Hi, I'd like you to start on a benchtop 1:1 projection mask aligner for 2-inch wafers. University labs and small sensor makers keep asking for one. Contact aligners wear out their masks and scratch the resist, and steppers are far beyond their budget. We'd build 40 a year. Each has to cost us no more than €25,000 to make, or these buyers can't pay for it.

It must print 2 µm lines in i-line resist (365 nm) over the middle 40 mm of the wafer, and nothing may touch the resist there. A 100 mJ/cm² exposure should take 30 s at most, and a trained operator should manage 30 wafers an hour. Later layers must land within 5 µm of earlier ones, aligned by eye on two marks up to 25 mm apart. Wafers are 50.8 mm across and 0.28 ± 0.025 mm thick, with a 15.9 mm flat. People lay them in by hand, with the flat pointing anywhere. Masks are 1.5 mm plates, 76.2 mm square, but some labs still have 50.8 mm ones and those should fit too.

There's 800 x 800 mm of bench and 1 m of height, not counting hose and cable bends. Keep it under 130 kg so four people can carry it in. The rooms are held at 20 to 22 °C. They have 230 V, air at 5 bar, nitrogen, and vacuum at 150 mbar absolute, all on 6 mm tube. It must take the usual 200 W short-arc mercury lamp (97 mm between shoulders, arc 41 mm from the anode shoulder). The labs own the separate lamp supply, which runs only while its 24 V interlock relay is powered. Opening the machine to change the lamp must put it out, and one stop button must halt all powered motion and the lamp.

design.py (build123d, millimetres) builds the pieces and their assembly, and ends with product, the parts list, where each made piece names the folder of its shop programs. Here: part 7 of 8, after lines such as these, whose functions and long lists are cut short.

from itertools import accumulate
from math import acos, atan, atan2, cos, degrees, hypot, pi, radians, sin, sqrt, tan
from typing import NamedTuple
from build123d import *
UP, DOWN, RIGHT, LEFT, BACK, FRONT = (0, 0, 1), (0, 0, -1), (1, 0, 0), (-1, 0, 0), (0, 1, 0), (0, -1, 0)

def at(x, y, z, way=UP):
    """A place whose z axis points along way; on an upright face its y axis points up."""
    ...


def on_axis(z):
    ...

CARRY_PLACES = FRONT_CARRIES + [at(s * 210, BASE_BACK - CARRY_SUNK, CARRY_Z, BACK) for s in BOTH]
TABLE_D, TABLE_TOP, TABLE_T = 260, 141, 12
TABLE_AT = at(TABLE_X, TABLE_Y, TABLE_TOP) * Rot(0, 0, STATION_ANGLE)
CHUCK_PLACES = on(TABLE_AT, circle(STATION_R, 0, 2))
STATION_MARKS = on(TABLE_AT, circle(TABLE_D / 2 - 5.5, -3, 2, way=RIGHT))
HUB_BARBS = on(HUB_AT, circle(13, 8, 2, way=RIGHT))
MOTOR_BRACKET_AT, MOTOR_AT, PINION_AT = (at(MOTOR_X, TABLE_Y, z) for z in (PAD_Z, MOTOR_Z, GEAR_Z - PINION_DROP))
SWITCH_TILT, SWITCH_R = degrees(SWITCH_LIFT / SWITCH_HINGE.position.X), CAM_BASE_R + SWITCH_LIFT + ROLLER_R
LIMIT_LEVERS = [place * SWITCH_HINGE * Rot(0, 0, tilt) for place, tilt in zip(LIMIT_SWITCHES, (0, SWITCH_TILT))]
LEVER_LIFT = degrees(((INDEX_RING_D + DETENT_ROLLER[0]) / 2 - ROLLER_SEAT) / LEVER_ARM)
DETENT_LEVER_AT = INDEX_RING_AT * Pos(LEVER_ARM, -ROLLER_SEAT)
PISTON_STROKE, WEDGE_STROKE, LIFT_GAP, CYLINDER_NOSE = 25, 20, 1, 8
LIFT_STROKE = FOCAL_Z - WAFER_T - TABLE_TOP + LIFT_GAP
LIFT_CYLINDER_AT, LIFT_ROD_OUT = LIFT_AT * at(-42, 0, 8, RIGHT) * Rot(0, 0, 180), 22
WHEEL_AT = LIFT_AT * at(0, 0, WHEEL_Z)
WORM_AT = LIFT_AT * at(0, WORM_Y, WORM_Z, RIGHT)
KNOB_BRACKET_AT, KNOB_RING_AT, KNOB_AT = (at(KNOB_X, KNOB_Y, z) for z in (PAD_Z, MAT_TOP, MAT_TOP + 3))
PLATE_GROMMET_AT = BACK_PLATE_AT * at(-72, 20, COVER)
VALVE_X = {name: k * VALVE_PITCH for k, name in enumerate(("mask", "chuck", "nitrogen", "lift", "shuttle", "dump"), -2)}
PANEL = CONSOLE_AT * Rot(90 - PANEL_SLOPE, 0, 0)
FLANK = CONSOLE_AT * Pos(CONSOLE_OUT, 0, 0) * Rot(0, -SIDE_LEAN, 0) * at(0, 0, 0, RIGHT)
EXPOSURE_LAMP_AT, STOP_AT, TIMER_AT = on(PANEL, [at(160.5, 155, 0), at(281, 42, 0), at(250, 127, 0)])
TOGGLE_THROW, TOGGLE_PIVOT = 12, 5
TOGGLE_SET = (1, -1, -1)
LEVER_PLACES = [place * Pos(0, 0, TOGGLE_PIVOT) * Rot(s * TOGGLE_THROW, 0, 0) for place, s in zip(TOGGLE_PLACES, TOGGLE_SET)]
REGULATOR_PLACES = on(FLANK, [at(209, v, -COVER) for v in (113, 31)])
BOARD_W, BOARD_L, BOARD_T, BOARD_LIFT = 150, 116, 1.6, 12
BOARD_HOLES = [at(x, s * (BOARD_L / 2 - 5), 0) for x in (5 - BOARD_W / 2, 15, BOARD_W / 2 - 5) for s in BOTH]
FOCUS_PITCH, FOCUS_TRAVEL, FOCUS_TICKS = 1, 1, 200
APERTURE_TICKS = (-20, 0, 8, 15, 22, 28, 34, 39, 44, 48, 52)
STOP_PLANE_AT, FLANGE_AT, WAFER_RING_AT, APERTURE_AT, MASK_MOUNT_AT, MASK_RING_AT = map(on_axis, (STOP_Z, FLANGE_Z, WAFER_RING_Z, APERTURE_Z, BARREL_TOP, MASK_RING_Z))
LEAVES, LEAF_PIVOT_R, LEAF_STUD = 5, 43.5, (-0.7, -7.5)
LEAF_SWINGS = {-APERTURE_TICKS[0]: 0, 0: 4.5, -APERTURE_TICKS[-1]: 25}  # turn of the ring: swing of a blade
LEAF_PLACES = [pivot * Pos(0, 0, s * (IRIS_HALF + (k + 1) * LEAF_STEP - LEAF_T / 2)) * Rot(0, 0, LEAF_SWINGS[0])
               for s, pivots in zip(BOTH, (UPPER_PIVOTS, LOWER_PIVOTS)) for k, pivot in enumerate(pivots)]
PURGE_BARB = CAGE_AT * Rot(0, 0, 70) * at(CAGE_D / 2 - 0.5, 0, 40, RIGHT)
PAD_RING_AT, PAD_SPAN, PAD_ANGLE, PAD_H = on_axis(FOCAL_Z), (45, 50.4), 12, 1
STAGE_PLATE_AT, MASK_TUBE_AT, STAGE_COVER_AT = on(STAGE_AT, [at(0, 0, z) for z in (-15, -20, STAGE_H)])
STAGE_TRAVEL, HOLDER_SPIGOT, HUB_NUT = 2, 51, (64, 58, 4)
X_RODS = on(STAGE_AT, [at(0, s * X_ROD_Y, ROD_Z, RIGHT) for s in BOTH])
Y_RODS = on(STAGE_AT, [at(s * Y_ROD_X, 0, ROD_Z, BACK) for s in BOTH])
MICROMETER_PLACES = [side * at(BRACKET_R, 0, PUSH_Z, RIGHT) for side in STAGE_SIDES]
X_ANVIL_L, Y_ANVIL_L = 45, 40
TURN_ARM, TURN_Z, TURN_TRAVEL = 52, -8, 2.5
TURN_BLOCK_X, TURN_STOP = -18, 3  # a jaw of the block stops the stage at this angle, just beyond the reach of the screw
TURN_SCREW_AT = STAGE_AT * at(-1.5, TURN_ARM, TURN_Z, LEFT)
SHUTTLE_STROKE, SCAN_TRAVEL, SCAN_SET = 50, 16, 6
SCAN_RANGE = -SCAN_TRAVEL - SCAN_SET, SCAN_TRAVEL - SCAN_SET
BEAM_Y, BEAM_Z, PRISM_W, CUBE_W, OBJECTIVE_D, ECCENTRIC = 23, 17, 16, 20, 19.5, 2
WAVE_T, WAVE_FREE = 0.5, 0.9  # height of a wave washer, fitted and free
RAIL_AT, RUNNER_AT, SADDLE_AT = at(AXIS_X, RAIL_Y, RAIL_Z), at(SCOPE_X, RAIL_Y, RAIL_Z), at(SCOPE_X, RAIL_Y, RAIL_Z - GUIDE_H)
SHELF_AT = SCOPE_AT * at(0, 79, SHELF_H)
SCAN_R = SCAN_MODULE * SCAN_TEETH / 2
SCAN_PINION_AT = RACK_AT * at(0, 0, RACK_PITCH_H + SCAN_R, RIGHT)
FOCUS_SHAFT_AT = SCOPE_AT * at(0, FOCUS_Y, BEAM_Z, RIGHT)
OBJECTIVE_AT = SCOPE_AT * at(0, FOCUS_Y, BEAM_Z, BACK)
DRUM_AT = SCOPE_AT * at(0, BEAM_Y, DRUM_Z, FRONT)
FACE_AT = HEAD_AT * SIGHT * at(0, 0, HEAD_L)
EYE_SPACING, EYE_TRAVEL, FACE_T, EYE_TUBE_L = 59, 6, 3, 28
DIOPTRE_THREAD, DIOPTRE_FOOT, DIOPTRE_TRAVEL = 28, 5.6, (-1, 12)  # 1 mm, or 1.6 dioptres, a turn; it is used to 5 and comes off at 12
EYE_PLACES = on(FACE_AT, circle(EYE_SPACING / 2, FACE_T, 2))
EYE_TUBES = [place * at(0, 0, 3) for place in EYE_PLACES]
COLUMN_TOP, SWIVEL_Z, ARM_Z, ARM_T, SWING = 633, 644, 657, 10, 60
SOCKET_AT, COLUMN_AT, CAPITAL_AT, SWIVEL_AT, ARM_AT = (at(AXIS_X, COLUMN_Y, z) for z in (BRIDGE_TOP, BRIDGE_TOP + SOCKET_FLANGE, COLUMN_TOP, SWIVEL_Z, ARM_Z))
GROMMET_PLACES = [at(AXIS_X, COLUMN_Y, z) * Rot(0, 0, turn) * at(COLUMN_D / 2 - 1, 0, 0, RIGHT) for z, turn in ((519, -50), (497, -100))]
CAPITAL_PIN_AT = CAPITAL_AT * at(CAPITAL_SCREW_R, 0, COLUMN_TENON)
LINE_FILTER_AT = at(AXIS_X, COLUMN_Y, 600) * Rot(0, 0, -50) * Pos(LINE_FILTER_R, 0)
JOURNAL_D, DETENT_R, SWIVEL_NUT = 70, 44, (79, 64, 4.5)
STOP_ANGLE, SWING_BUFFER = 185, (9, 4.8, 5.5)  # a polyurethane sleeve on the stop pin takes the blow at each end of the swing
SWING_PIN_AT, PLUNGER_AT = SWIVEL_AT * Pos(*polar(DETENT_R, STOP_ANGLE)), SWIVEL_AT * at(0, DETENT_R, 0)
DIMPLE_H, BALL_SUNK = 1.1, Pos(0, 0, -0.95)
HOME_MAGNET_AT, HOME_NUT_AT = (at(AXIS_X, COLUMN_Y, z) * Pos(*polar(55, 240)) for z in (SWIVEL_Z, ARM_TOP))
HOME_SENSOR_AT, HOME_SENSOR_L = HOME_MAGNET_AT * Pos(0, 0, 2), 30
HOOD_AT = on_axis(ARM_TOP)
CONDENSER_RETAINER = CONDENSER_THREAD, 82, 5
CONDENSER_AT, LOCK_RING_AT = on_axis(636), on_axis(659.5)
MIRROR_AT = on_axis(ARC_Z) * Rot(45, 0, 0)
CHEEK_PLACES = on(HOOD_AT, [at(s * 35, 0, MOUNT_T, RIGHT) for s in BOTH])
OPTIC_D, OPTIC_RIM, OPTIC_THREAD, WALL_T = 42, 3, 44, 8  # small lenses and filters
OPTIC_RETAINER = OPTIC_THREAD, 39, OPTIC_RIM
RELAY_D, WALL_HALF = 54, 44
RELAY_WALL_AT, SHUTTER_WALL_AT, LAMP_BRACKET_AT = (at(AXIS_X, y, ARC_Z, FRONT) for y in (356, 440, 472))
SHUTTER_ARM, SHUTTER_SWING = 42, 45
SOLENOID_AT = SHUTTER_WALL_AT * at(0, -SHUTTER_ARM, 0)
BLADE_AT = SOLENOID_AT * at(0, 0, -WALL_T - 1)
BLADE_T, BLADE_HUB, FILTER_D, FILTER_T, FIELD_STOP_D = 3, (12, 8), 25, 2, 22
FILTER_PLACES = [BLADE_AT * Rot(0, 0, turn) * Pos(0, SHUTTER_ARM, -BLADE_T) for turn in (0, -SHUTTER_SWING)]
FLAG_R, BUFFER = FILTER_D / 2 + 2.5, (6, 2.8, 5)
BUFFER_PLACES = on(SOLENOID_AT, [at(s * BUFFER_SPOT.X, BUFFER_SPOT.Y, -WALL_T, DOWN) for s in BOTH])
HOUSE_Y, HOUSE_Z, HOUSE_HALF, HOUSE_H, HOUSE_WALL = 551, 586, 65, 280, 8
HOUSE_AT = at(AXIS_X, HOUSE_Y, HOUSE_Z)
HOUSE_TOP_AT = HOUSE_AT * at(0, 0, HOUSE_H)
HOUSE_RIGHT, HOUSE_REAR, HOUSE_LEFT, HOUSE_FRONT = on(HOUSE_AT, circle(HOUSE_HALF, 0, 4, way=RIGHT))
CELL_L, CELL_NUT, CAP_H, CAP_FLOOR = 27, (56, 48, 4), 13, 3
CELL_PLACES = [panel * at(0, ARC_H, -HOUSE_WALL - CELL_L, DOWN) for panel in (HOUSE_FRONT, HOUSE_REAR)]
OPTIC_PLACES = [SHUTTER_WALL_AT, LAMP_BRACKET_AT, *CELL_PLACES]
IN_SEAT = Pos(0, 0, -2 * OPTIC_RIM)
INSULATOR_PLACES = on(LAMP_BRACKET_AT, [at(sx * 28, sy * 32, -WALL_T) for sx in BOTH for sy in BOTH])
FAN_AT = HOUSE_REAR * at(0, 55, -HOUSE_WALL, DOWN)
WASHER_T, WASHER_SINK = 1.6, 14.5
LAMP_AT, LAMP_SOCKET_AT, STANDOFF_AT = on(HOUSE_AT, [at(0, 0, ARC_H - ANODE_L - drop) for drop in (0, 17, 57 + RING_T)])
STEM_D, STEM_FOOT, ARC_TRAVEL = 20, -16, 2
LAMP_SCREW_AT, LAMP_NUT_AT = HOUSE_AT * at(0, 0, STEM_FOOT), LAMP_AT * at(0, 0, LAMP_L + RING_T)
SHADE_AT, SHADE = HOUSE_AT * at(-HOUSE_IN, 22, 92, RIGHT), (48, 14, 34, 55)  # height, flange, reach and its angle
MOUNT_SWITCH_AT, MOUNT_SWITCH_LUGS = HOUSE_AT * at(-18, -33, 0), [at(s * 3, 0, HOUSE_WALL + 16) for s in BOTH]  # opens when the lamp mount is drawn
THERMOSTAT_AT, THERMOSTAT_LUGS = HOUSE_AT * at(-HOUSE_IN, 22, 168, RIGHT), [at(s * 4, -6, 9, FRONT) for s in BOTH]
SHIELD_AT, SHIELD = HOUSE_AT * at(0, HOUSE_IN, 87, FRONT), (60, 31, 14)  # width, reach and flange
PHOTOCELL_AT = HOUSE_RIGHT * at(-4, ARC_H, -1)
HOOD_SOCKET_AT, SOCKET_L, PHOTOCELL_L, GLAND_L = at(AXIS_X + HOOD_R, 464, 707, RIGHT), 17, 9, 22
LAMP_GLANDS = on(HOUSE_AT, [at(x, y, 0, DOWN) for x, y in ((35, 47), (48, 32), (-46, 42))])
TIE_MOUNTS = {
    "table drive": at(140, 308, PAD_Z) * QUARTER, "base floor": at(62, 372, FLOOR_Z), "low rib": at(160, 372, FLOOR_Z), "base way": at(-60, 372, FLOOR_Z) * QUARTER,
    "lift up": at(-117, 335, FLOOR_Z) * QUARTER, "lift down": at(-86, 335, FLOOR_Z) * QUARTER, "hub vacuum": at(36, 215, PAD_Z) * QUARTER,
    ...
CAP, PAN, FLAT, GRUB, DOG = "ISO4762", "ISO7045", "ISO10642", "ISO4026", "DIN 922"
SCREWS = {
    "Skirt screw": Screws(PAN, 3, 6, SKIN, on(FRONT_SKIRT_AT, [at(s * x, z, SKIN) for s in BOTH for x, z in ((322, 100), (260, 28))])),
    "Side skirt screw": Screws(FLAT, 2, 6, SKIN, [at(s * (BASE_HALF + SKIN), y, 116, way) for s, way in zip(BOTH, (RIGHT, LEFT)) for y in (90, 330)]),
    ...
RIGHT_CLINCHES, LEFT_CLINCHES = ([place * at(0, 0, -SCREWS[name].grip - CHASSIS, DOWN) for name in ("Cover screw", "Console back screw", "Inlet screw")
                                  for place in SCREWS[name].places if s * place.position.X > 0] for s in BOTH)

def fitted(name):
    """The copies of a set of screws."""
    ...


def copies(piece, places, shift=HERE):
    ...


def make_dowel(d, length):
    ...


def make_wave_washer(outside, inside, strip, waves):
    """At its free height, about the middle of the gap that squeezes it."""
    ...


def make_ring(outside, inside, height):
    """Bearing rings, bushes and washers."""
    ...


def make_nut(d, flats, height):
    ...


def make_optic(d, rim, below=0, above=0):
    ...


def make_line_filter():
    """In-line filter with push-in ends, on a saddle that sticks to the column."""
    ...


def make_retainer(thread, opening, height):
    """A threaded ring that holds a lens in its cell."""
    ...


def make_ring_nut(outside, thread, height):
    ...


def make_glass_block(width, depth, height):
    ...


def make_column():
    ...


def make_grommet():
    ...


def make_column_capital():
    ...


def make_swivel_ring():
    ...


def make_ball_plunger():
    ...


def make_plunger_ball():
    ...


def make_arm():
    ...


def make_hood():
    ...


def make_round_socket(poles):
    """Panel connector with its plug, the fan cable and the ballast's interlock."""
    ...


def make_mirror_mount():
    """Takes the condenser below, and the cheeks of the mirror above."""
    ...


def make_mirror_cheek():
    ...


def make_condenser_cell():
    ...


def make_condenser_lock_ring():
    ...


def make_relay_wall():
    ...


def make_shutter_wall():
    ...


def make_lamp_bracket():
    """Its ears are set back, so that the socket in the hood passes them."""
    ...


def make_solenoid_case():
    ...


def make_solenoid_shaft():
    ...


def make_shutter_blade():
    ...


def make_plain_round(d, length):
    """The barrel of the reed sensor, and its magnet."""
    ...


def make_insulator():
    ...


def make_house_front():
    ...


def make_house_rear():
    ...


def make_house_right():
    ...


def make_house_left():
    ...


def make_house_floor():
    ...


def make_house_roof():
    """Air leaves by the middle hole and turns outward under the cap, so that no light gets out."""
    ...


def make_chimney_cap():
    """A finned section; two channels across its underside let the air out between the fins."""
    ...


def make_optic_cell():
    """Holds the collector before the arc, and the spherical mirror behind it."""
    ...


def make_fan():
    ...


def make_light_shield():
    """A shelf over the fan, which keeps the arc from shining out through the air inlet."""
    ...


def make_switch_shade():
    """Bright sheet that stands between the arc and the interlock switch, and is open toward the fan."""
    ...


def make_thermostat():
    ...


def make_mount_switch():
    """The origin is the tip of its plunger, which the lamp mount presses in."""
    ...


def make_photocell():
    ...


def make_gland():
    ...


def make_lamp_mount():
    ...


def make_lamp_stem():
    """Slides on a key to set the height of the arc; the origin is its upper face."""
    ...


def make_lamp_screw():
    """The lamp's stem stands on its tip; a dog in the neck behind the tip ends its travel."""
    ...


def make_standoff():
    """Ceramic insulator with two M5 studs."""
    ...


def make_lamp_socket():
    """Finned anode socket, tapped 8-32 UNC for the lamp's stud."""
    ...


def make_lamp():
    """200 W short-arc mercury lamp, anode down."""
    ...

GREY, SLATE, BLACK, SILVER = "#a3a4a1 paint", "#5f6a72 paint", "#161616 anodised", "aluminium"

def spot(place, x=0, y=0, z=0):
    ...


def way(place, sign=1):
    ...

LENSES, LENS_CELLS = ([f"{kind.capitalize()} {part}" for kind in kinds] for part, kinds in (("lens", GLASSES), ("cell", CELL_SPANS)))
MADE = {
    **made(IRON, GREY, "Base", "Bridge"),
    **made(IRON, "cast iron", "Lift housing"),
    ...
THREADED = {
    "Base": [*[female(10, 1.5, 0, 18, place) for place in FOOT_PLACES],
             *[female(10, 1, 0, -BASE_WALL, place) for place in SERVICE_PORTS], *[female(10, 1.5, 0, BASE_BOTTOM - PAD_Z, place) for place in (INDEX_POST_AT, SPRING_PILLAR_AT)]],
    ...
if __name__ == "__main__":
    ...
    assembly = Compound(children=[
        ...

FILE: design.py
        COLUMN_AT * make_column(),  # Column-1
        *copies(make_grommet(), [*GROMMET_PLACES, PLATE_GROMMET_AT]),  # Grommet
        LINE_FILTER_AT * make_line_filter(),  # Line filter-1
        CAPITAL_AT * make_column_capital(),  # Column capital-1
        CAPITAL_PIN_AT * Pos(0, 0, -5.5) * make_dowel(3, 10),  # Capital pin-1
        SWING_PIN_AT * Pos(0, 0, -8) * make_dowel(5, 14),  # Swing pin-1
        SWING_PIN_AT * make_ring(*SWING_BUFFER),  # Swing buffer-1
        PLUNGER_AT * make_ball_plunger(),  # Ball plunger-1
        PLUNGER_AT * BALL_SUNK * make_plunger_ball(),  # Plunger ball-1
        SWIVEL_AT * make_swivel_ring(),  # Swivel ring-1
        SWIVEL_AT * Pos(0, 0, 8.05) * make_ring_nut(*SWIVEL_NUT),  # Swivel nut-1
        ARM_AT * make_arm(),  # Arm-1
        HOOD_AT * make_hood(),  # Hood-1
        HOOD_SOCKET_AT * make_round_socket(2),  # Hood socket-1
        HOOD_AT * make_mirror_mount(),  # Mirror mount-1
        *copies(make_mirror_cheek(), CHEEK_PLACES),  # Mirror cheek
        MIRROR_AT * make_glass_block(78, 80, 5),  # Turning mirror-1
        LOCK_RING_AT * make_condenser_lock_ring(),  # Condenser lock ring-1
        CONDENSER_AT * make_condenser_cell(),  # Condenser cell-1
        CONDENSER_AT * Pos(0, 0, 5) * make_optic(86, 3, 0, 10.7),  # Condenser lens-1
        CONDENSER_AT * Pos(0, 0, 8) * make_retainer(*CONDENSER_RETAINER),  # Condenser retainer-1
        RELAY_WALL_AT * make_relay_wall(),  # Relay wall-1
        SHUTTER_WALL_AT * make_shutter_wall(),  # Shutter wall-1
        LAMP_BRACKET_AT * make_lamp_bracket(),  # Lamp bracket-1
        RELAY_WALL_AT * IN_SEAT * make_optic(RELAY_D, OPTIC_RIM, 1.7, 1.7),  # Relay lens-1
        SHUTTER_WALL_AT * IN_SEAT * make_optic(OPTIC_D, OPTIC_RIM),  # Integrator-1
        FILTER_PLACES[0] * make_optic(FILTER_D, FILTER_T),  # Alignment filter-1
        FILTER_PLACES[1] * make_optic(FILTER_D, FILTER_T),  # Printing filter-1
        LAMP_BRACKET_AT * IN_SEAT * make_optic(OPTIC_D, OPTIC_RIM),  # Heat filter-1
        CELL_PLACES[0] * IN_SEAT * make_optic(OPTIC_D, OPTIC_RIM, 8, 5),  # Collector lens-1
        CELL_PLACES[1] * IN_SEAT * make_optic(OPTIC_D, OPTIC_RIM, 5, -5),  # Spherical mirror-1
        *copies(make_wave_washer(OPTIC_D, 39, 0.3, 5), OPTIC_PLACES, Pos(0, 0, -OPTIC_RIM)),  # Optic washer
        *copies(make_retainer(*OPTIC_RETAINER), OPTIC_PLACES, Pos(0, 0, WAVE_T - OPTIC_RIM)),  # Optic retainer
        SOLENOID_AT * make_solenoid_case(),  # Shutter solenoid case-1
        SOLENOID_AT * make_solenoid_shaft(),  # Shutter solenoid shaft-1
        BLADE_AT * make_shutter_blade(),  # Shutter blade-1
        *copies(make_dowel(3, 10), BUFFER_PLACES, Pos(0, 0, -5)),  # Buffer pin
        *copies(make_ring(*BUFFER), BUFFER_PLACES),  # Shutter buffer
        HOME_MAGNET_AT * Pos(0, 0, -3) * make_plain_round(6, 3),  # Home magnet-1
        HOME_SENSOR_AT * make_plain_round(6, HOME_SENSOR_L),  # Home sensor-1
        HOME_NUT_AT * make_nut(6, 10, 3),  # Sensor nut-1
        *copies(make_insulator(), INSULATOR_PLACES),  # Insulator
        HOUSE_FRONT * make_house_front(),  # House front-1
        HOUSE_REAR * make_house_rear(),  # House rear-1
        HOUSE_RIGHT * make_house_right(),  # House right-1
        HOUSE_LEFT * make_house_left(),  # House left-1

        HOUSE_AT * make_house_floor(),  # House floor-1
        HOUSE_TOP_AT * make_house_roof(),  # House roof-1
        HOUSE_TOP_AT * make_chimney_cap(),  # Chimney cap-1
        *copies(make_optic_cell(), CELL_PLACES),  # Optic cell
        *copies(make_ring_nut(*CELL_NUT), CELL_PLACES, at(0, 0, -CELL_L - HOUSE_WALL, DOWN)),  # Cell nut
        FAN_AT * make_fan(),  # Fan-1
        SHIELD_AT * make_light_shield(),  # Light shield-1
        SHADE_AT * make_switch_shade(),  # Switch shade-1
        THERMOSTAT_AT * make_thermostat(),  # Thermostat-1
        MOUNT_SWITCH_AT * make_mount_switch(),  # Mount switch-1
        PHOTOCELL_AT * make_photocell(),
        *copies(make_gland(), LAMP_GLANDS),  # Gland
        HOUSE_AT * make_lamp_mount(),  # Lamp mount-1
        *copies(make_ring(12, 4.3, WASHER_T), SCREWS["Lamp mount screw"].places, Pos(0, 0, -WASHER_T)),  # Lamp mount washer
        STANDOFF_AT * make_lamp_stem(),  # Lamp stem-1
        LAMP_SCREW_AT * make_lamp_screw(),  # Lamp screw-1
        STANDOFF_AT * make_standoff(),  # Standoff-1
        LAMP_SOCKET_AT * make_lamp_socket(),  # Lamp socket-1
        LAMP_AT * make_lamp(),  # Mercury lamp-1
        LAMP_NUT_AT * make_ring(15, 4.17, 4),  # Lamp nut-1

        *fitted("Skirt screw"),  # Skirt screw
        *fitted("Desk screw"),  # Desk screw
        *fitted("Side skirt screw"),  # Side skirt screw
        *fitted("Top plate screw"),  # Top plate screw
        *fitted("Blanking screw"),  # Blanking screw
        *fitted("Lift screw"),  # Lift screw
        *fitted("Lift cap screw"),  # Lift cap screw
        *fitted("Wheel key"),  # Wheel key
        *fitted("Worm set screw"),  # Worm set screw
        *fitted("Coupling set screw"),  # Coupling set screw
        *fitted("Knob bracket screw"),  # Knob bracket screw
        *fitted("Mitre set screw"),  # Mitre set screw
        *fitted("Knob ring screw"),  # Knob ring screw
        *fitted("Knob set screw"),  # Knob set screw
        *fitted("Post screw"),  # Post screw
        *fitted("Gear dog"),  # Gear dog
        *fitted("Motor screw"),  # Motor screw
        *fitted("Pinion set screw"),  # Pinion set screw
        *fitted("Motor bracket screw"),  # Motor bracket screw
        *fitted("Table screw"),  # Table screw
        *fitted("Cam set screw"),  # Cam set screw
        *fitted("Index ring screw"),  # Index ring screw
        *fitted("Roller screw"),  # Roller screw
        *fitted("Switch stand screw"),  # Switch stand screw
        *fitted("Limit switch screw"),  # Limit switch screw
        *fitted("Lid screw"),  # Lid screw
        *fitted("Hub lid screw"),  # Hub lid screw
        *fitted("Chuck screw"),  # Chuck screw
        *fitted("Bridge screw"),  # Bridge screw
        *fitted("Back plate screw"),  # Back plate screw
        *fitted("Rear cover screw"),  # Rear cover screw
        *fitted("Manifold screw"),  # Manifold screw
        *fitted("Valve screw"),  # Valve screw
        *fitted("Chassis screw"),  # Chassis screw
        *fitted("Cover screw"),  # Cover screw
        *fitted("Console back screw"),  # Console back screw
        *fitted("Stay screw"),  # Stay screw
        *fitted("Stay top screw"),  # Stay top screw
        *fitted("Stay back screw"),  # Stay back screw
        *fitted("Timer screw"),  # Timer screw
        *fitted("Inlet screw"),  # Inlet screw
        *fitted("Hatch screw"),  # Hatch screw
        *fitted("Supply screw"),  # Supply screw
        *fitted("Board screw"),  # Board screw
        *fitted("Earth stud"),  # Earth stud
        *fitted("Earth screw"),  # Earth screw
        *fitted("Flange screw"),  # Flange screw
        *fitted("Cage set screw"),  # Cage set screw
        *fitted("Tilt screw"),  # Tilt screw
        *fitted("Wafer ring screw"),  # Wafer ring screw
        *fitted("Barrel key"),  # Barrel key
        *fitted("Centring screw"),  # Centring screw
        *fitted("Iris pin"),  # Iris pin
        *fitted("Iris cam screw"),  # Iris cam screw
        *fitted("Aperture index screw"),  # Aperture index screw
        *fitted("Mount set screw"),  # Mount set screw
        *fitted("Mask ring screw"),  # Mask ring screw
        *fitted("Drag screw"),  # Drag screw
        *fitted("Mask tube key"),  # Mask tube key
        *fitted("Stage plate screw"),  # Stage plate screw
        *fitted("Turn block screw"),  # Turn block screw
        *fitted("Stage screw"),  # Stage screw
        *fitted("Bracket screw"),  # Bracket screw
        *fitted("Rod screw"),  # Rod screw
        *fitted("Stem set screw"),  # Stem set screw
        *fitted("Stage cover screw"),  # Stage cover screw
        *fitted("Holder screw"),  # Holder screw
        *fitted("Rail screw"),  # Rail screw
        *fitted("Saddle screw"),  # Saddle screw
        *fitted("Shuttle mount screw"),  # Shuttle mount screw
        *fitted("Shuttle arm screw"),  # Shuttle arm screw
        *fitted("Scan rail screw"),  # Scan rail screw
        *fitted("Rack screw"),  # Rack screw
        *fitted("Scan runner screw"),  # Scan runner screw
        *fitted("Scan stop screw"),  # Scan stop screw
        *fitted("Nose screw"),  # Nose screw
        *fitted("Small knob screw"),  # Small knob screw
        *fitted("Lens plate screw"),  # Lens plate screw
        *fitted("Neck screw"),  # Neck screw
        *fitted("Front cover screw"),  # Front cover screw
        *fitted("Head ring screw"),  # Head ring screw
        *fitted("Face screw"),  # Face screw
        *fitted("Eyepiece screw"),  # Eyepiece screw
        *fitted("Collimating screw"),  # Collimating screw
        *fitted("Socket screw"),  # Socket screw
        *fitted("Column set screw"),  # Column set screw
        *fitted("Capital screw"),  # Capital screw
        *fitted("Arm screw"),  # Arm screw
        *fitted("Mirror mount screw"),  # Mirror mount screw
        *fitted("Cheek screw"),  # Cheek screw
        *fitted("Wall screw"),  # Wall screw
        *fitted("Solenoid screw"),  # Solenoid screw
        *fitted("Blade set screw"),  # Blade set screw
        *fitted("Hood screw"),  # Hood screw
        *fitted("Hood top screw"),  # Hood top screw
        *fitted("House screw"),  # House screw
        *fitted("Panel screw"),  # Panel screw
        *fitted("End plate screw"),  # End plate screw
        *fitted("Chimney screw"),  # Chimney screw
        *fitted("Fan screw"),  # Fan screw
        *fitted("Photocell screw"),
        *fitted("Stem key"),  # Stem key
        *fitted("Lamp stop screw"),  # Lamp stop screw
        *fitted("Interlock screw"),  # Interlock screw
        *fitted("Thermostat screw"),  # Thermostat screw
        *fitted("Shield screw"),  # Shield screw
        *fitted("House earth screw"),  # House earth screw
        *fitted("Lamp mount screw"),  # Lamp mount screw
    ])

    def bought(name, material, finish, grams, **more):
        return {"bought": name, "material": material, "finish": finish, "grams": grams, **more}

    def glass(name, grams):
        return bought(name, "glass", "clear", grams)

    def each(name, count=None):
        return [f"{name}-{k + 1}" for k in range(count or len(SCREWS[name].places))]

    def one(*names):
        return [f"{name}-1" for name in names]

    def mounts(*names):
        return [f"Tie mount-{list(TIE_MOUNTS).index(name) + 1}" for name in names]

    def put(names, direction=UP, travel=30):
        return {"put": [names] if isinstance(names, str) else names, "from": list(direction), "travel": travel}

    def led(names, *moves):
        """Several straight moves from its place outward, each a direction and a length."""
        return {"put": names, "path": [[v * length for v in direction] for direction, length in moves]}

    def screwed(name, *numbers, sunk=0):
        """One step for each direction from which the screws of a set go in."""
        screws, by_way = SCREWS[name], {}
        for number in numbers or range(1, len(screws.places) + 1):
            by_way.setdefault(tuple(round(v, 6) for v in way(screws.places[number - 1])), []).append(f"{name}-{number}")
        return [put(names, direction, screws.length + 4 + sunk) for direction, names in by_way.items()]

    def group(name, first, *steps):
        return {"group": name, "steps": [{"put": [first] if isinstance(first, str) else first}, *steps]}

    def joint(name, kind, parent, place, limits=None, axis=None, **more):
        """Each joint moves the body of its own name."""
        entry = {"name": name, "type": kind, "on": parent, "moves": name, "at": spot(place), "axis": list(axis or way(place)), **more}
        return {**entry, "range": list(limits)} if limits else entry

    def either(limit):
        return -limit, limit

    ISOLATOR, GEAR_MOTOR = "levelling isolator 74 mm with M10 stud, 60 kg", "gear motor 37 mm 24 V 5 W 30 rpm 0.4 N m"
    LIFT_CYLINDER, SHUTTLE_CYLINDER = (f"air cylinder 10 x {stroke} double-acting, with magnet and throttle barbs" for stroke in (PISTON_STROKE, SHUTTLE_STROKE))
    LINEAR_GUIDE, SOLENOID = "linear guide size 15, 214 long, blackened", "rotary solenoid actuator 34 mm 24 V 6 W 45 degrees with return spring"
    TIMER, INDICATOR, STOP_SWITCH = "dial timer 60 s 24 V 2 W", "oblong push button with lamp 24 V 1 W", "oblong latching stop switch, two poles, 250 V 5 A"
    TOGGLE, REGULATOR, PLUNGER = "toggle switch 12 mm 250 V 6 A", "panel pressure regulator 0 to 6 bar with barbs", "spring ball plunger M6"
    MICROMETER, EYEPIECE = "digital micrometer head 0 to 25 mm", "wide-field eyepiece 10x 23.2 mm"
    LIMIT_SWITCH = "limit switch with roller lever 250 V 5 A, to 125 C"
    THIN_BEARING, ROLLER_RING = "thin ball bearing 61810 ZZ, 50 x 65 x 7, precision class P4", "crossed-roller bearing 60 x 71 x 5, preloaded"

    pieces = {
        **MADE,
        **{name: {"bought": f"{screws.standard} M{screws.d}x{screws.length}", "finish": "blackened steel" if screws.standard == GRUB else "stainless steel"}
           for name, screws in SCREWS.items()},
        **{name: bought(f"slotted screw with small head and dog point, {DOG} M{screws.d}x{screws.length - screws.point}x{screws.point}", "stainless steel", "stainless steel",
                        round(screws.d ** 2 * screws.length / 150, 1)) for name, screws in SCREWS.items() if screws.standard == DOG},
        **{name: {"bought": standard} for name, standard in {
            "Bearing inner ring": "BEARING 6804", "Bearing outer ring": "BEARING 6804", "Tilt washer": "DIN137 M3", "X anvil": f"ISO2338 4x{X_ANVIL_L}",
            "Y anvil": f"ISO2338 4x{Y_ANVIL_L}", "Mask pin": "ISO2338 2x5", "Turn clip": "DIN6799 3.2", "Detent clip": "DIN6799 7", "Detent roller": "BEARING 626",
            "Chuck seal": "ORING 55x1.5", "Hub seal": "ORING 10x3", "Home magnet": "MAGNET 6x3", "Buffer pin": "ISO2338 3x10",
            "Station mark": "ISO2338 2x6", "Iris pivot": "ISO2338 2x6", "Iris stud": "ISO2338 2x3", "Swing pin": "ISO2338 5x14", "Gland": "GLAND M12", "Base dowel": "ISO2338 6x20",
            "Capital pin": "ISO2338 3x10", "Rod nut": "ISO4035 M4", "Sensor nut": "ISO4035 M6", "Earth nut": "ISO4032 M4", "Clinch nut": "CLINCH M3",
            "Board standoff": f"STANDOFF M3x{BOARD_LIFT}"}.items()},
        "Foot bell": bought(ISOLATOR, "steel", SLATE, 210),
        "Foot pad": bought(ISOLATOR, "rubber", "black rubber", 65),
        "Service fitting": bought("bulkhead push-in fitting M10x1 for 6 mm tube", "brass", "chrome", 12),
        "Barb": bought("barb fitting M5 for tube 4 x 2.5", "brass", "chrome", 2),
        "Bulkhead barb": bought("bulkhead barb fitting M5 for tube 4 x 2.5", "brass", "chrome", 2.1),
        "Port plug": bought("blanking plug M5 with seal", "brass", "chrome", 1.7),
        "Dump valve": bought("3/2 solenoid valve 10 mm for a sub-base, shut and venting when off, 24 V 1 W", "PBT", "grey plastic", 14),
        "Solenoid valve": bought("solenoid valve 10 mm for a sub-base, 24 V 1 W", "PBT", "grey plastic", 14),
        "Power supply": bought("enclosed power supply 230 V to 24 V 2.2 A", "aluminium", "aluminium", 230),
        "Limit switch": bought(LIMIT_SWITCH, "PBT", "black plastic", 7),
        "Switch lever": bought(LIMIT_SWITCH, "stainless steel", "stainless steel", 1),
        "Reed switch": bought("reed switch 24 V 0.5 A with clip for a 10 mm cylinder", "PA66", "black plastic", 2),
        "Detent bush": bought("oiled sintered bronze bush 8 x 12 x 10", "bronze", "bronze", 4.3),
        "Roller shim": bought("shim washer 6 x 10 x 1", "steel", "steel", 0.4),
        "Earth washer": bought("toothed lock washer M4, DIN 6798 A", "steel", "zinc steel", 0.15),
        "Pad bearing inner ring": bought(THIN_BEARING, "steel", "steel", 24),
        "Pad bearing outer ring": bought(THIN_BEARING, "steel", "steel", 28),
        "Stage bearing inner ring": bought(ROLLER_RING, "steel", "steel", 18),
        "Stage bearing outer ring": bought(ROLLER_RING, "steel", "steel", 20),
        "Side plunger": bought("spring plunger M8 with acetal pin, 60 N", "steel", "blackened steel", 5),
        "Swing buffer": bought("polyurethane sleeve 9 x 4.8 x 5.5, 80 Shore A", "polyurethane", "black rubber", 0.3),
        "Mount switch": bought("plunger switch M10, 250 V 3 A, to 125 C", "brass", "chrome", 12),
        "Drive bush": bought("oiled sintered bronze bush 6 x 10 x 10", "bronze", "bronze", 3.5),
        "Slip coupling": bought("friction slip coupling 20 x 30 for 6 mm shafts, 0.05 N m", "aluminium", "aluminium", 30),
        "Tie mount": bought("self-adhesive cable tie mount 19 x 19", "PA66", "white plastic", 0.7),
        "Pilot lamp": bought("pilot lamp 10 mm red 24 V 0.5 W", "PC", "#7a1c22 plastic", 4),
        "Table motor case": bought(GEAR_MOTOR, "steel", "zinc steel", 195),
        "Table motor shaft": bought(GEAR_MOTOR, "steel", "steel", 7),
        "Lift cylinder case": bought(LIFT_CYLINDER, "stainless steel", "stainless steel", 26),
        "Lift cylinder rod": bought(LIFT_CYLINDER, "stainless steel", "stainless steel", 8),
        "Shuttle cylinder case": bought(SHUTTLE_CYLINDER, "stainless steel", "stainless steel", 32),
        "Shuttle cylinder rod": bought(SHUTTLE_CYLINDER, "stainless steel", "stainless steel", 11),
        "Nose nut": bought("cylinder mounting nut M8x1, 11 across flats", "steel", "zinc steel", 1.3),
        "Shuttle rail": bought(LINEAR_GUIDE, "steel", "blackened steel", 310),
        "Shuttle runner": bought(LINEAR_GUIDE, "steel", "blackened steel", 180),
        "Scan rail": bought("miniature profile rail size 9, 70 long, for interchangeable runners, blackened", "steel", "blackened steel", 26),
        "Scan runner": bought("interchangeable ball runner size 9 with ball retainer, lightly preloaded", "steel", "blackened steel", 16),
        "Mitre gear": bought("mitre gear module 1, 20 teeth, bore 6", "brass", "brass", 19),
        "X rod": bought("hardened ground shaft 3 x 84", "steel", "steel", 5),
        "Y rod": bought("hardened ground shaft 3 x 120", "steel", "steel", 6),
        "Wafer": bought("silicon wafer 50.8 mm", "silicon", "#4a4f63 paint", 1.3, prop=True),
        "Mask": bought("chrome mask plate 76.2 x 1.5", "glass", "#7b6a5a paint", 22, prop=True),
        "Spirit level": bought("circular spirit level 15 mm with flange", "brass", "chrome", 6),
        "Timer": bought(TIMER, "PC", "white plastic", 330),
        "Timer knob": bought(TIMER, "ABS", "black plastic", 10),
        "Exposure lamp": bought(INDICATOR, "PC", "#b4b5b2 plastic", 14),
        "Exposure lamp lens": bought(INDICATOR, "PC", "#cfd0c6 plastic", 3),
        "Stop switch": bought(STOP_SWITCH, "PC", "#9a9b98 plastic", 18),
        "Stop button": bought(STOP_SWITCH, "PC", "#6e1c24 plastic", 3),
        "Toggle switch": bought(TOGGLE, "brass", "chrome", 22),
        "Toggle lever": bought(TOGGLE, "brass", "chrome", 3),
        "Toggle nut": bought("knurled panel nut M12x0.75", "brass", "chrome", 2),
        "Panel nut": bought("knurled panel nut M16x1", "brass", "chrome", 3),
        "Regulator": bought(REGULATOR, "zinc", "zinc steel", 130),
        "Regulator knob": bought(REGULATOR, "steel", "black plastic", 35),
        "Fuse holder": bought("voltage selector with fuse 5x20 250 V 1 A", "bakelite", "black plastic", 22),
        "Mains inlet": bought("mains inlet IEC C14 250 V 10 A", "PA6", "black plastic", 12),
        "Mains plug": bought("angled plug IEC C13 250 V 10 A", "PVC", "black plastic", 30),
        "Micrometer body": bought(MICROMETER, "ABS", "#b9bdbd plastic", 140),
        "Micrometer display": bought(MICROMETER, "ABS", "#2f5273 plastic", 6),
        "Micrometer thimble": bought(MICROMETER, "steel", "stainless steel", 85),
        "Eyepiece": bought(EYEPIECE, "aluminium", "black paint", 70),
        "Eye lens": glass(EYEPIECE, 4),
        "Inner fluorite lens": glass("biconvex lens 66 mm, calcium fluoride, coated", 91),
        "Outer fluorite lens": glass("positive meniscus lens 62 mm, calcium fluoride, coated", 52),
        "Light flint lens": glass("biconcave lens 56 mm, LF5 for 365 nm, coated", 177),
        "Crown lens": glass("biconcave lens 60 mm, BK7 for 365 nm, coated", 62),
        "Field lens": glass("biconvex lens 98 mm, F2 for 365 nm, coated", 332),
        "Splitter cube": bought("pellicle beam splitter in a 20 mm cube", "aluminium", BLACK, 8),
        "Objective lens": glass("cemented objective lens 17 mm, focal length 63", 3),
        "Viewing filter": glass("green filter glass 17 x 2", 1),
        "Tube lens": glass("tube lens 20 mm, focal length 230", 4),
        "Fold prism": glass("right-angle prism 16 mm", 5),
        "Inclining prism": glass("Schmidt prism 16 mm, 45 degrees", 7),
        "Binocular prism": glass("cross beam splitter cube 20 mm", 20),
        "Turning mirror": bought("surface mirror 78 x 80 x 5", "glass", "chrome", 78),
        "Condenser lens": glass("plano-convex condenser lens 86 mm, focal length 177, fused silica, coated", 102),
        "Relay lens": glass("biconvex relay lens 54 mm, focal length 196, fused silica, coated", 22),
        "Integrator": glass("fly's-eye plate 42 x 3, microlens arrays on both faces, 8 degrees each way, fused silica, coated", 9),
        "Printing filter": glass("365 nm band filter 25 x 2, 4 nm wide", 2.4),
        "Alignment filter": glass("546 nm band filter 25 x 2", 2.4),
        "Shutter buffer": bought("silicone sleeve 6 x 2.8 x 5", "silicone", "black rubber", 0.1),
        "Home sensor": bought("reed sensor in an M6 barrel, 24 V 0.5 A", "brass", "chrome", 5),
        "Thermostat": bought("disc thermostat 16 mm with flange, opens at 80 C, 250 V 10 A", "steatite", "white plastic", 6),
        "Heat filter": glass("heat filter 42 x 3", 10),
        "Collector lens": glass("biconvex collector lens 42 mm, focal length 36, fused silica, coated", 26),
        "Spherical mirror": bought("spherical mirror 42 mm", "glass", "chrome", 10),
        "Drum washer": bought("wave spring washer 12 x 6.4 x 0.1, 15 N", "spring steel", "steel", 0.07, flexible=True),
        "Scan washer": bought("wave spring washer 10 x 5.3 x 0.1, 15 N", "spring steel", "steel", 0.05, flexible=True),
        "Eye washer": bought("wave spring washer 30 x 26.3 x 0.3, 20 N", "spring steel", "steel", 0.4, flexible=True),
        "Optic washer": bought("wave spring washer 42 x 39 x 0.3, 13 N", "stainless spring steel", "stainless steel", 0.45, flexible=True),
        "Lamp mount washer": bought("heavy washer M4, DIN 7349", "stainless steel", "stainless steel", 1.2),
        **{name: bought("grooved pin with neck, DIN 1469 3x16", "steel", "steel", 0.9) for name in ("Stage pin", "Detent pin")},
        "Spring post": bought("grooved pin with neck, DIN 1469 3x10", "steel", "steel", 0.5),
        "Line filter": bought("in-line vacuum filter for 4 mm tube, with elbow and adhesive saddle", "PC", "chrome", 5),
        "Grommet": bought("grommet 9 x 4", "rubber", "black rubber", 1),
        "Ball plunger": bought(PLUNGER, "steel", "blackened steel", 2),
        "Plunger ball": bought(PLUNGER, "steel", "steel", 0.2),
        "Hood socket": bought("round panel connector M16 with plug, 2 poles", "PA6", "black plastic", 14),
        "Control socket": bought("round panel connector M16 with plug, 4 poles", "PA6", "black plastic", 16),
        "Ballast socket": bought("round panel connector M16 with plug, 2 poles", "PA6", "black plastic", 14),
        "Shutter solenoid case": bought(SOLENOID, "steel", "zinc steel", 105),
        "Shutter solenoid shaft": bought(SOLENOID, "steel", "steel", 4),
        "Fan": bought("fan 60 x 15, metal, 24 V 3 W, 11 l/s, 60 Pa", "aluminium", "black paint", 60),
        "Photocell": bought("ultraviolet photocell in flanged holder", "aluminium", "chrome", 6),
        "Standoff": bought("ceramic standoff insulator 20 x 40 with M5 studs", "steatite", "white plastic", 36),
        "Mercury lamp": glass("short-arc mercury lamp 200 W 57 V", 30),
        "Lamp nut": bought("knurled terminal nut 8-32 UNC", "brass", "chrome", 5),
    }

    for name, listed in THREADED.items():
        pieces[name]["threads"] = listed

    blades, eyes = range(1, 2 * LEAVES + 1), ((1, "right"), (2, "left"))
    bodies = {
        "frame": ["Base-1"],
        # The outer chuck lifts like the inner one when the table has brought it under the lens
        "table": [*one("Table", "Table sleeve", "Table gear", "Index ring", "Chuck", "Chuck seal", "Chuck top"), *each("Gear dog"), *each("Bearing outer ring", 2),
                  *each("Station lid", 2), *each("Station mark", 2), *each("Index ring screw"), *each("Index cam", 2), *each("Cam set screw"), *each("Table screw"),
                  *each("Lid screw"), *each("Chuck screw")[:3]],
        **{f"limit switch {k}": [f"Switch lever-{k}"] for k in (1, 2)},
        "table detent": one("Detent lever", "Detent bush", "Detent roller", "Roller shim", "Roller screw", "Detent pin"),  # the roller's outer ring also turns
        "table motor": one("Table motor shaft", "Table pinion", "Pinion set screw"),
        "chuck": ["Chuck-2", "Chuck seal-2", "Chuck top-2", "Wafer-1", *each("Chuck screw")[3:]],
        "wedge": one("Wedge", "Lift cylinder rod", "Rod nut"),
        "rotation knob": one("Rotation knob", "Knob set screw", "Knob shaft", "Mitre gear", "Mitre set screw"),
        # The halves of the coupling turn against each other when it slips
        "worm": [*one("Worm", "Worm shaft", "Worm set screw", "Slip coupling", "Mitre shaft"), *each("Coupling set screw"), "Mitre gear-2", "Mitre set screw-2"],
        "wafer rotation": one("Worm wheel", "Wheel key"),
        "lift": one("Lift spindle"),
        "levelling": one("Half ball"),
        "pad ring": one("Pad ring", "Pad bearing inner ring"),
        "wafer focus": ["Wafer focus ring-1", "Ring handle-2", *each("Wafer ring screw"), *each("Drag screw")[:3]],
        "lens": [*one("Lower barrel", "Upper barrel", "Thread sleeve", "Upper iris cam", "Lower iris cam", "Aperture index", "Mount sleeve", "Mask mount", "Mask tube key"),
                 "Side plunger-2", *each("Centring screw"), *each("Aperture index screw"), *each("Mount set screw"),
                 *each("Iris cam screw"), *[copy for name in (*LENSES, *LENS_CELLS, "Lens retainer") for copy in each(name, 2)]],
        "aperture": one("Aperture ring", "Iris pin", "Iris ring"),
        **{f"iris blade {k}": [f"Iris blade-{k}", f"Iris pivot-{k}", f"Iris stud-{k}"] for k in blades},
        "mask focus": [*one("Mask focus ring", "Ring handle"), *each("Mask ring screw"), *each("Drag screw")[3:]],
        "mask height": [*one("Mask tube", "Stage plate", "Stage bearing outer ring", "Turn block"), *each("Spring post", 2), *each("Stage plate screw"), *each("Turn block screw")],
        "mask rotation screw": one("Turn screw", "Turn clip"),
        "mask rotation": [*one("Stage housing", "Stage hub", "Stage bearing inner ring", "Hub nut", "Stage cover"), *each("Y rod", 2), *each("Stage pin", 2), *each("Micrometer bracket", 2),
                          *each("Micrometer body", 2), *each("Micrometer display", 2), *each("Stage screw"), *each("Bracket screw"), *each("Stem set screw"), *each("Stage cover screw"),
                          *each("Rod screw")[4:]],
        "x micrometer": ["Micrometer thimble-1"],
        "y micrometer": ["Micrometer thimble-2"],
        "mask y": [*one("Y slide", "Y anvil"), *each("X rod", 2), *each("Rod screw")[:4]],
        "mask x": [*one("X slide", "X anvil", "Mask holder", "Mask nipple", "Mask"), *each("Mask pin", 3), *each("Holder screw")],
        "shuttle": [*one("Shuttle runner", "Saddle", "Shuttle arm", "Shuttle cylinder rod", "Scan bush", "Scan stop screw", "Scan washer"), "Rod nut-2",
                    *each("Scan runner", 2), *each("Scan runner screw"), *each("Saddle screw"), *each("Shuttle arm screw")],
        "scan knob": ["Scan pinion-1", "Scan shaft-1", "Small knob-2", "Small knob screw-2"],
        # With its clamp screw eased, the binocular head also turns and lifts out
        "scan": [*one("Microscope body", "Front cover", "Scan rack", "Nose", "Splitter cube", "Focus bush", "Drum washer", "Lens plate", "Tube lens", "Neck",
                      "Head ring", "Head clamp screw", "Binocular head", "Inclining prism", "Binocular prism", "Head face"), *each("Fold prism", 3), *each("Scan rail", 2),
                 *[copy for name in ("Scan rail screw", "Rack screw", "Nose screw", "Lens plate screw", "Neck screw", "Front cover screw", "Head ring screw", "Face screw")
                   for copy in each(name)]],
        "focus knob": one("Focus shaft", "Small knob", "Small knob screw"),
        "objective": one("Objective tube", "Objective lens"),
        "viewing filter": [*one("Filter drum", "Viewing filter", "Drum knob"), "Small knob screw-3"],
        **{f"{side} eye": [f"Fold prism-{k + 3}", *[f"{name}-{k}" for name in ("Eye slide", "Eye washer", "Eye nut", "Eye tube")], *each("Collimating screw")[3 * k - 3:3 * k]]
           for k, side in eyes},
        **{f"{side} dioptre": [f"{name}-{k}" for name in ("Dioptre sleeve", "Eyepiece", "Eye lens", "Eyepiece screw")] for k, side in eyes},
        # The lever of the interlock switch springs out when the rear panel comes off, and the eased lamp mount shifts sideways
        "swing": [*one("Swivel ring", "Arm", "Hood", "Hood socket", "Mirror mount", "Turning mirror", "Condenser lock ring", "Condenser cell", "Condenser lens",
                       "Condenser retainer", "Relay wall", "Shutter wall", "Lamp bracket", "Relay lens", "Heat filter", "Collector lens",
                       "Spherical mirror", "Shutter solenoid case", "House front", "House rear", "House right", "House left", "House floor", "House roof",
                       "Chimney cap", "Fan", "Photocell", "Lamp mount", "Stem key", "Lamp stop screw", "House earth screw", "Integrator", "Home sensor", "Sensor nut",
                       "Light shield", "Switch shade", "Thermostat", "Mount switch"), "House earth screw-2", "Barb-6", "Limit switch-3", "Switch lever-3", *each("Buffer pin", 2), *each("Shutter buffer", 2),
                  *mounts("shutter wall", "lamp mount", "hood"), *each("Mirror cheek", 2), *each("Optic washer", 4), *each("Cell nut", 2), *each("Lamp mount washer", 3),
                  *each("Optic retainer", 4), *each("Insulator", 4), *each("Optic cell", 2), *each("Gland", 3),
                  *[copy for name in ("Arm screw", "Mirror mount screw", "Wall screw", "Solenoid screw", "Hood screw", "House screw", "Panel screw", "End plate screw",
                                      "Chimney screw", "Fan screw", "Photocell screw", "Lamp mount screw", "Interlock screw", "Cheek screw", "Thermostat screw",
                                      "Shield screw", "Hood top screw") for copy in each(name)]],
        "detent": one("Plunger ball"),
        "shutter": one("Shutter solenoid shaft", "Shutter blade", "Blade set screw", "Alignment filter", "Printing filter"),
        "lamp screw": one("Lamp screw"),
        "arc height": one("Lamp stem", "Standoff", "Lamp socket", "Mercury lamp", "Lamp nut"),
        "exposure button": one("Exposure lamp lens"),
        "timer": one("Timer knob"),
        "stop button": one("Stop button"),
        **{f"toggle {k}": [f"Toggle lever-{k}"] for k in (1, 2, 3)},
        **{f"regulator {k}": [f"Regulator knob-{k}"] for k in (1, 2)},
    }

    focus_turn, micrometer_turn = either(360 * FOCUS_TRAVEL / FOCUS_PITCH), either(360 * STAGE_TRAVEL / 0.5)
    joints = [
        joint("table", "hinge", "frame", TABLE_AT, (0, 180)),  # limit switches and the detent end the half turn; by hand it turns on
        joint("table motor", "hinge", "frame", MOTOR_AT),
        *[joint(f"limit switch {k}", "hinge", "frame", place, (-tilt, SWITCH_TILT - tilt)) for k, place, tilt in zip((1, 2), LIMIT_LEVERS, (0, SWITCH_TILT))],
        joint("table detent", "hinge", "frame", DETENT_LEVER_AT, (0, LEVER_LIFT + 0.1)),
        joint("wedge", "slide", "frame", LIFT_CYLINDER_AT, (0, WEDGE_STROKE)),
        joint("rotation knob", "hinge", "frame", KNOB_AT),
        joint("worm", "hinge", "frame", WORM_AT),
        joint("wafer rotation", "hinge", "frame", WHEEL_AT),
        joint("lift", "slide", "wafer rotation", WHEEL_AT, (0, LIFT_STROKE)),
        joint("levelling", "ball", "lift", on_axis(TABLE_TOP), either(1), holds_by="load", lifts_off=True),
        joint("chuck", "slide", "table", CHUCK_PLACES[1], (0, LIFT_STROKE - LIFT_GAP), lifts_off=True),  # raised, it also tilts and turns with the half ball
        joint("pad ring", "hinge", "frame", PAD_RING_AT, holds_by="load"),
        joint("wafer focus", "hinge", "frame", WAFER_RING_AT, focus_turn),
        joint("lens", "slide", "frame", FLANGE_AT, either(FOCUS_TRAVEL)),
        joint("aperture", "hinge", "lens", APERTURE_AT, (-APERTURE_TICKS[-1], -APERTURE_TICKS[0])),
        *[joint(f"iris blade {k}", "hinge", "aperture", place, (-LEAF_SWINGS[0], max(LEAF_SWINGS.values()) - LEAF_SWINGS[0])) for k, place in zip(blades, LEAF_PLACES)],
        joint("mask focus", "hinge", "lens", MASK_RING_AT, focus_turn),
        joint("mask height", "slide", "lens", MASK_RING_AT, either(FOCUS_TRAVEL)),
        joint("mask rotation screw", "screw", "mask height", TURN_SCREW_AT, either(360 * TURN_TRAVEL / 0.5), pitch=0.5),
        joint("mask rotation", "hinge", "mask height", STAGE_PLATE_AT, either(TURN_STOP)),
        joint("x micrometer", "screw", "mask rotation", MICROMETER_PLACES[0], micrometer_turn, pitch=0.5),
        joint("y micrometer", "screw", "mask rotation", MICROMETER_PLACES[1], micrometer_turn, pitch=0.5),
        joint("mask y", "slide", "mask rotation", Y_RODS[0], either(STAGE_TRAVEL)),
        joint("mask x", "slide", "mask y", X_RODS[0], either(STAGE_TRAVEL)),
        joint("shuttle", "slide", "frame", RUNNER_AT, (0, SHUTTLE_STROKE), RIGHT),
        joint("scan knob", "hinge", "shuttle", SCAN_PINION_AT, [degrees(end / SCAN_R) for end in SCAN_RANGE], holds_by=["Scan washer-1", "Small knob-2"]),
        joint("scan", "slide", "shuttle", SHELF_AT, SCAN_RANGE, BACK),
        joint("focus knob", "hinge", "scan", FOCUS_SHAFT_AT),
        joint("objective", "slide", "scan", OBJECTIVE_AT, either(ECCENTRIC)),
        joint("viewing filter", "hinge", "scan", DRUM_AT, holds_by=one("Drum washer", "Filter drum")),
        *[joint(f"{side} eye", "slide", "scan", place, (0, EYE_TRAVEL), direction, holds_by=[f"Eye washer-{k}", "Head face-1"])
          for k, side, place, direction in zip((1, 2), ("right", "left"), EYE_PLACES, (RIGHT, LEFT))],
        *[joint(f"{side} dioptre", "screw", f"{side} eye", EYE_TUBES[k - 1], [360 * end for end in DIOPTRE_TRAVEL], pitch=1, comes_out=True) for k, side in eyes],
        joint("swing", "hinge", "frame", SWIVEL_AT, (-SWING, 0), holds_by=one("Plunger ball", "Swivel ring")),
        joint("detent", "slide", "frame", PLUNGER_AT, (-1, 0)),
        joint("shutter", "hinge", "swing", SOLENOID_AT, (0, SHUTTER_SWING)),
        joint("lamp screw", "screw", "swing", HOUSE_AT, either(360 * ARC_TRAVEL), pitch=1),
        joint("arc height", "slide", "swing", HOUSE_AT, either(ARC_TRAVEL)),
        joint("exposure button", "slide", "frame", EXPOSURE_LAMP_AT, (-2, 0), holds_by="hand"),
        joint("timer", "hinge", "frame", TIMER_AT, (-162, 138), holds_by=one("Timer", "Timer knob")),
        joint("stop button", "slide", "frame", STOP_AT, (-2, 0), holds_by=one("Stop switch", "Stop button")),
        *[joint(f"toggle {k}", "hinge", "frame", place, sorted((0, -2 * s * TOGGLE_THROW)), RIGHT, holds_by=[f"Toggle switch-{k}", f"Toggle lever-{k}"])
          for k, place, s in zip((1, 2, 3), LEVER_PLACES, TOGGLE_SET)],
        *[joint(f"regulator {k}", "screw", "frame", place, either(1080), pitch=1) for k, place in zip((1, 2), REGULATOR_PLACES)],
    ]

    base_mounts = mounts("table drive", "base floor", "low rib", "base way", "lift up", "lift down", "hub vacuum")
    bridge_mounts = mounts("rear left", "rear right", "valve plug", "column plug", "valves", "panel", "toggles", "deck", "behind lens", "beside lens", "side wall", "arch")
    clinch_nuts = list(zip(each("Clinch nut", len(RIGHT_CLINCHES + LEFT_CLINCHES)), RIGHT_CLINCHES + LEFT_CLINCHES))
    clinched = {"Right chassis-1": clinch_nuts[:len(RIGHT_CLINCHES)], "Left chassis-1": clinch_nuts[len(RIGHT_CLINCHES):]}
    valves = [*each("Solenoid valve", len(VALVE_X) - 1), "Dump valve-1"]
    # Set screws, dog screws and the ring nuts of stage hub and swivel also go in with thread locker
    joins = [
        ["Rating plate-1", "Base-1", "glue"], ["Name plate-1", "Bridge-1", "glue"], ["Spirit level-1", "Bridge-1", "glue"],
        ["Lift guide-1", "Lift housing-1", "press"], ["Chuck-1", "Table-1", "rests"], ["Wafer-1", "Chuck top-2", "rests"], ["Mask-1", "Mask holder-1", "rests"],
        ["Pad bearing inner ring-1", "Pad ring-1", "glue"], ["Pad bearing outer ring-1", "Reference ring-1", "glue"],
        ["Stage bearing outer ring-1", "Stage plate-1", "glue"], ["Swing buffer-1", "Swing pin-1", "press"],
        *[[copy, "Table sleeve-1", "press"] for copy in each("Bearing outer ring", 2)],
        *[[copy, f"{side} cover-1", "weld"] for copy, side in zip(each("Hatch ledge", 4), ("Right", "Right", "Left", "Left"))],
        *[[copy, f"{name} cylinder case-1", "snap"] for copy, name in zip(each("Reed switch", 3), ("Lift", "Lift", "Shuttle"))],
        *[[copy, seat, "glue"] for seat, stuck in (("Base-1", base_mounts), ("Bridge-1", bridge_mounts), ("Shutter wall-1", mounts("shutter wall")),
                                                   ("Lamp mount-1", mounts("lamp mount")), ("Hood-1", mounts("hood")), ("Timer-1", mounts("timer back")), ("Right chassis-1", mounts("chassis")))
          for copy in stuck],
        *[[copy, chassis, "press"] for chassis, nuts in clinched.items() for copy, _ in nuts],
        ["Mains plug-1", "Mains inlet-1", "press"],  # it is plugged in, and its contacts hold it
        ["Detent pin-1", "Detent lever-1", "press"], ["Detent pin-2", "Spring pillar-1", "press"],
        ["Thread sleeve-1", "Lower barrel-1", "glue"], ["Lower iris cam-1", "Lower barrel-1", "press"],
        *[[f"{optic}-{k}", f"{cell}-{k}", "glue"] for k in (1, 2) for cell, optic in zip(LENS_CELLS, LENSES)],
        *[[f"Iris {pin}-{k}", f"Iris blade-{k}", "solder"] for k in blades for pin in ("pivot", "stud")],
        *[[copy, holder, "press"] for name, count, holder in (
            ("X anvil", 1, "X slide-1"),
            ("Y anvil", 1, "Y slide-1"), ("Mask pin", 3, "Mask holder-1"), ("Stage pin", 2, "Stage housing-1"), ("Spring post", 2, "Stage plate-1"),
            ("Swing pin", 1, "Column capital-1"), ("Grommet", 2, "Column-1"),
            ("Detent bush", 1, "Detent lever-1"), ("Carrying bush", len(CARRY_PLACES), "Base-1"), ("Buffer pin", 2, "Shutter wall-1"), ("Station mark", 2, "Table-1"),
            ("Base dowel", 4, "Base-1"), ("Capital pin", 1, "Column-1"),
            ("Board standoff", len(BOARD_HOLES), "Left chassis-1")) for copy in each(name, count)],
        *[[f"Shutter buffer-{k}", f"Buffer pin-{k}", "press"] for k in (1, 2)],
        *[[f"Drive bush-{k}", "Lift housing-1" if k < 3 else "Knob bracket-1", "press"] for k in (1, 2, 3, 4)],
        ["Grommet-3", "Back plate-1", "press"], ["Scan pinion-1", "Scan shaft-1", "press"],

        *[[copy, seat, "glue"] for copy, seat in (
            ("Splitter cube-1", "Nose-1"), ("Objective lens-1", "Objective tube-1"), ("Viewing filter-1", "Filter drum-1"), ("Fold prism-1", "Microscope body-1"),
            ("Fold prism-2", "Neck-1"), ("Fold prism-3", "Neck-1"), ("Inclining prism-1", "Binocular head-1"), ("Binocular prism-1", "Binocular head-1"),
            ("Fold prism-4", "Eye slide-1"), ("Fold prism-5", "Eye slide-2"),
            ("Relay lens-1", "Relay wall-1"), ("Alignment filter-1", "Shutter blade-1"), ("Printing filter-1", "Shutter blade-1"), ("Home magnet-1", "Column capital-1"),
            ("Turning mirror-1", "Mirror cheek-1"), ("Turning mirror-1", "Mirror cheek-2"), ("Mask nipple-1", "Mask holder-1"), ("Line filter-1", "Column-1"))],
    ]

    def lens_stack(k, direction):
        return [put(name, direction, 130) for name in (*[f"@{cell} {k}" for cell in LENS_CELLS], f"Field lens-{k}", f"Lens retainer-{k}")]

    def glazed(optic, k):
        return [put(copy, way(OPTIC_PLACES[k - 1]), 22) for copy in (optic, f"Optic washer-{k}", f"Optic retainer-{k}")]

    panel, flank, sight = way(PANEL), way(FLANK), way(FACE_AT)
    behind_panel = (way(PANEL, -1), 35), (UP, 20), (BACK, 90), (UP, 180)
    stage_x, stage_y = (way(place) for place in MICROMETER_PLACES)
    # Wafer and mask are laid on by the operator, not at the bench
    order = [
        {"put": ["Base-1"]},
        *[put([f"Foot bell-{k}", f"Foot pad-{k}"], DOWN, 50) for k in (1, 2, 3, 4)],
        *[put(f"Carrying bush-{k}", way(place), 35) for k, place in enumerate(CARRY_PLACES, 1)], put(each("Service fitting", 3), RIGHT), put("Rating plate-1", RIGHT),
        put(base_mounts, UP, 110), put(each("Base dowel", 4), UP, 110),

        group("lift", "Lift housing-1", put("Lift guide-1", UP, 60), put(one("Lift cylinder case", "Lift cylinder rod"), LEFT), put("Rod nut-1", RIGHT, 70),
              put("Wedge-1", RIGHT, 70), put("Drive bush-1", LEFT), put("Drive bush-2", RIGHT), put("Worm wheel-1"), put("Worm-1"), put("Barb-4", BACK), put(each("Reed switch", 2), BACK)),
        put("@lift", UP, 120), *screwed("Lift screw"),
        group("knob drive", "Knob bracket-1", put("Drive bush-3"), put("Drive bush-4", LEFT), put("Mitre gear-1", RIGHT), put("Knob shaft-1", UP, 40),
              *screwed("Mitre set screw", 1), put("Mitre gear-2", DOWN, 25), put("Mitre shaft-1", LEFT), *screwed("Mitre set screw", 2, sunk=25)),
        put("@knob drive", UP, 120), *screwed("Knob bracket screw"), put("Slip coupling-1", LEFT),
        put("Worm shaft-1", LEFT, 300), *screwed("Worm set screw"), *screwed("Coupling set screw"),
        put("Lift cap-1"), *screwed("Lift cap screw"), put("Lift spindle-1", UP, 90), *screwed("Wheel key", sunk=25), put("Half ball-1"),
        group("table drive", "Motor bracket-1", put(one("Table motor case", "Table motor shaft"), DOWN), *screwed("Motor screw"), put("Table pinion-1"), *screwed("Pinion set screw")),
        put("@table drive", UP, 120), *screwed("Motor bracket screw"),
        put("Table post-1", UP, 120), *screwed("Post screw"), put("Barb-3", FRONT),
        group("limit switches", "Switch stand-1", *[put([f"Limit switch-{k}", f"Switch lever-{k}"]) for k in (2, 1)], *screwed("Limit switch screw")),
        put("@limit switches", UP, 120), *screwed("Switch stand screw"),
        # Both bearings are pressed into the sleeve by their outer rings, before it goes onto the post
        group("sleeve", "Table sleeve-1", put(one("Bearing inner ring", "Bearing outer ring"), DOWN), put("Bearing spacer-1", UP, 60), put(["Bearing inner ring-2", "Bearing outer ring-2"]),
              put("Table gear-1", DOWN, 50), *screwed("Gear dog"), put(each("Index cam", 2), DOWN), *screwed("Cam set screw"),
              put("Index ring-1"), *screwed("Index ring screw")),
        put("@sleeve", UP, 80),
        group("detent lever", "Detent lever-1", put("Detent bush-1", DOWN), put("Detent pin-1", DOWN), put("Roller shim-1"), put("Detent roller-1"), *screwed("Roller screw")),
        group("spring pillar", "Spring pillar-1", put("Detent pin-2")),
        put("Index post-1", UP, 120), put("@spring pillar", UP, 120), put("@detent lever"), put("Detent clip-1", LEFT, 15), put("Detent spring-1", RIGHT, 15),

        put("Right skirt-1", (1, -1, 0)), put("Left skirt-1", (-1, -1, 0)), put("Front skirt-1", FRONT), *screwed("Skirt screw"), *screwed("Side skirt screw"),
        put("Desk-1", UP, 60), *screwed("Desk screw"), put("Top plate-1"), *screwed("Top plate screw"), put("Blanking plate-1"), *screwed("Blanking screw"),
        put("Stand foot-1"), put("Wafer stand-1"), put("Stand top-1"), put("Pilot lamp-1"),
        put("Knob ring-1"), *screwed("Knob ring screw"), put("Rotation knob-1"), *screwed("Knob set screw"),
        group("table", "Table-1", *[put(f"Station mark-{k}", way(place), 10) for k, place in enumerate(STATION_MARKS, 1)]),
        put("@table"), *screwed("Table screw"), put(each("Station lid", 2)), *screwed("Lid screw"), put("Hub seal-1"), put("Hub cap-1"), put("Hub lid-1"), *screwed("Hub lid screw"),
        *[put(f"Barb-{k}", way(place), 10) for k, place in zip((1, 2), HUB_BARBS)],
        put(each("Chuck", 2)), put(each("Chuck seal", 2)), put(each("Chuck top", 2)), *screwed("Chuck screw"), put("Wafer-1"),

        group("cage", "Reference ring-1", put(one("Pad bearing inner ring", "Pad bearing outer ring"), DOWN), put("Pad ring-1", DOWN),
              put(each("Tilt washer", 3)), put("Reference cage-1"), *screwed("Tilt screw"), put("Barb-5", way(PURGE_BARB))),
        group("shuttle cylinder", "Shuttle mount-1", put(one("Shuttle cylinder case", "Shuttle cylinder rod"), RIGHT, 100), put("Nose nut-1", LEFT, 90), put("Rod nut-2", LEFT),
              put("Reed switch-3")),
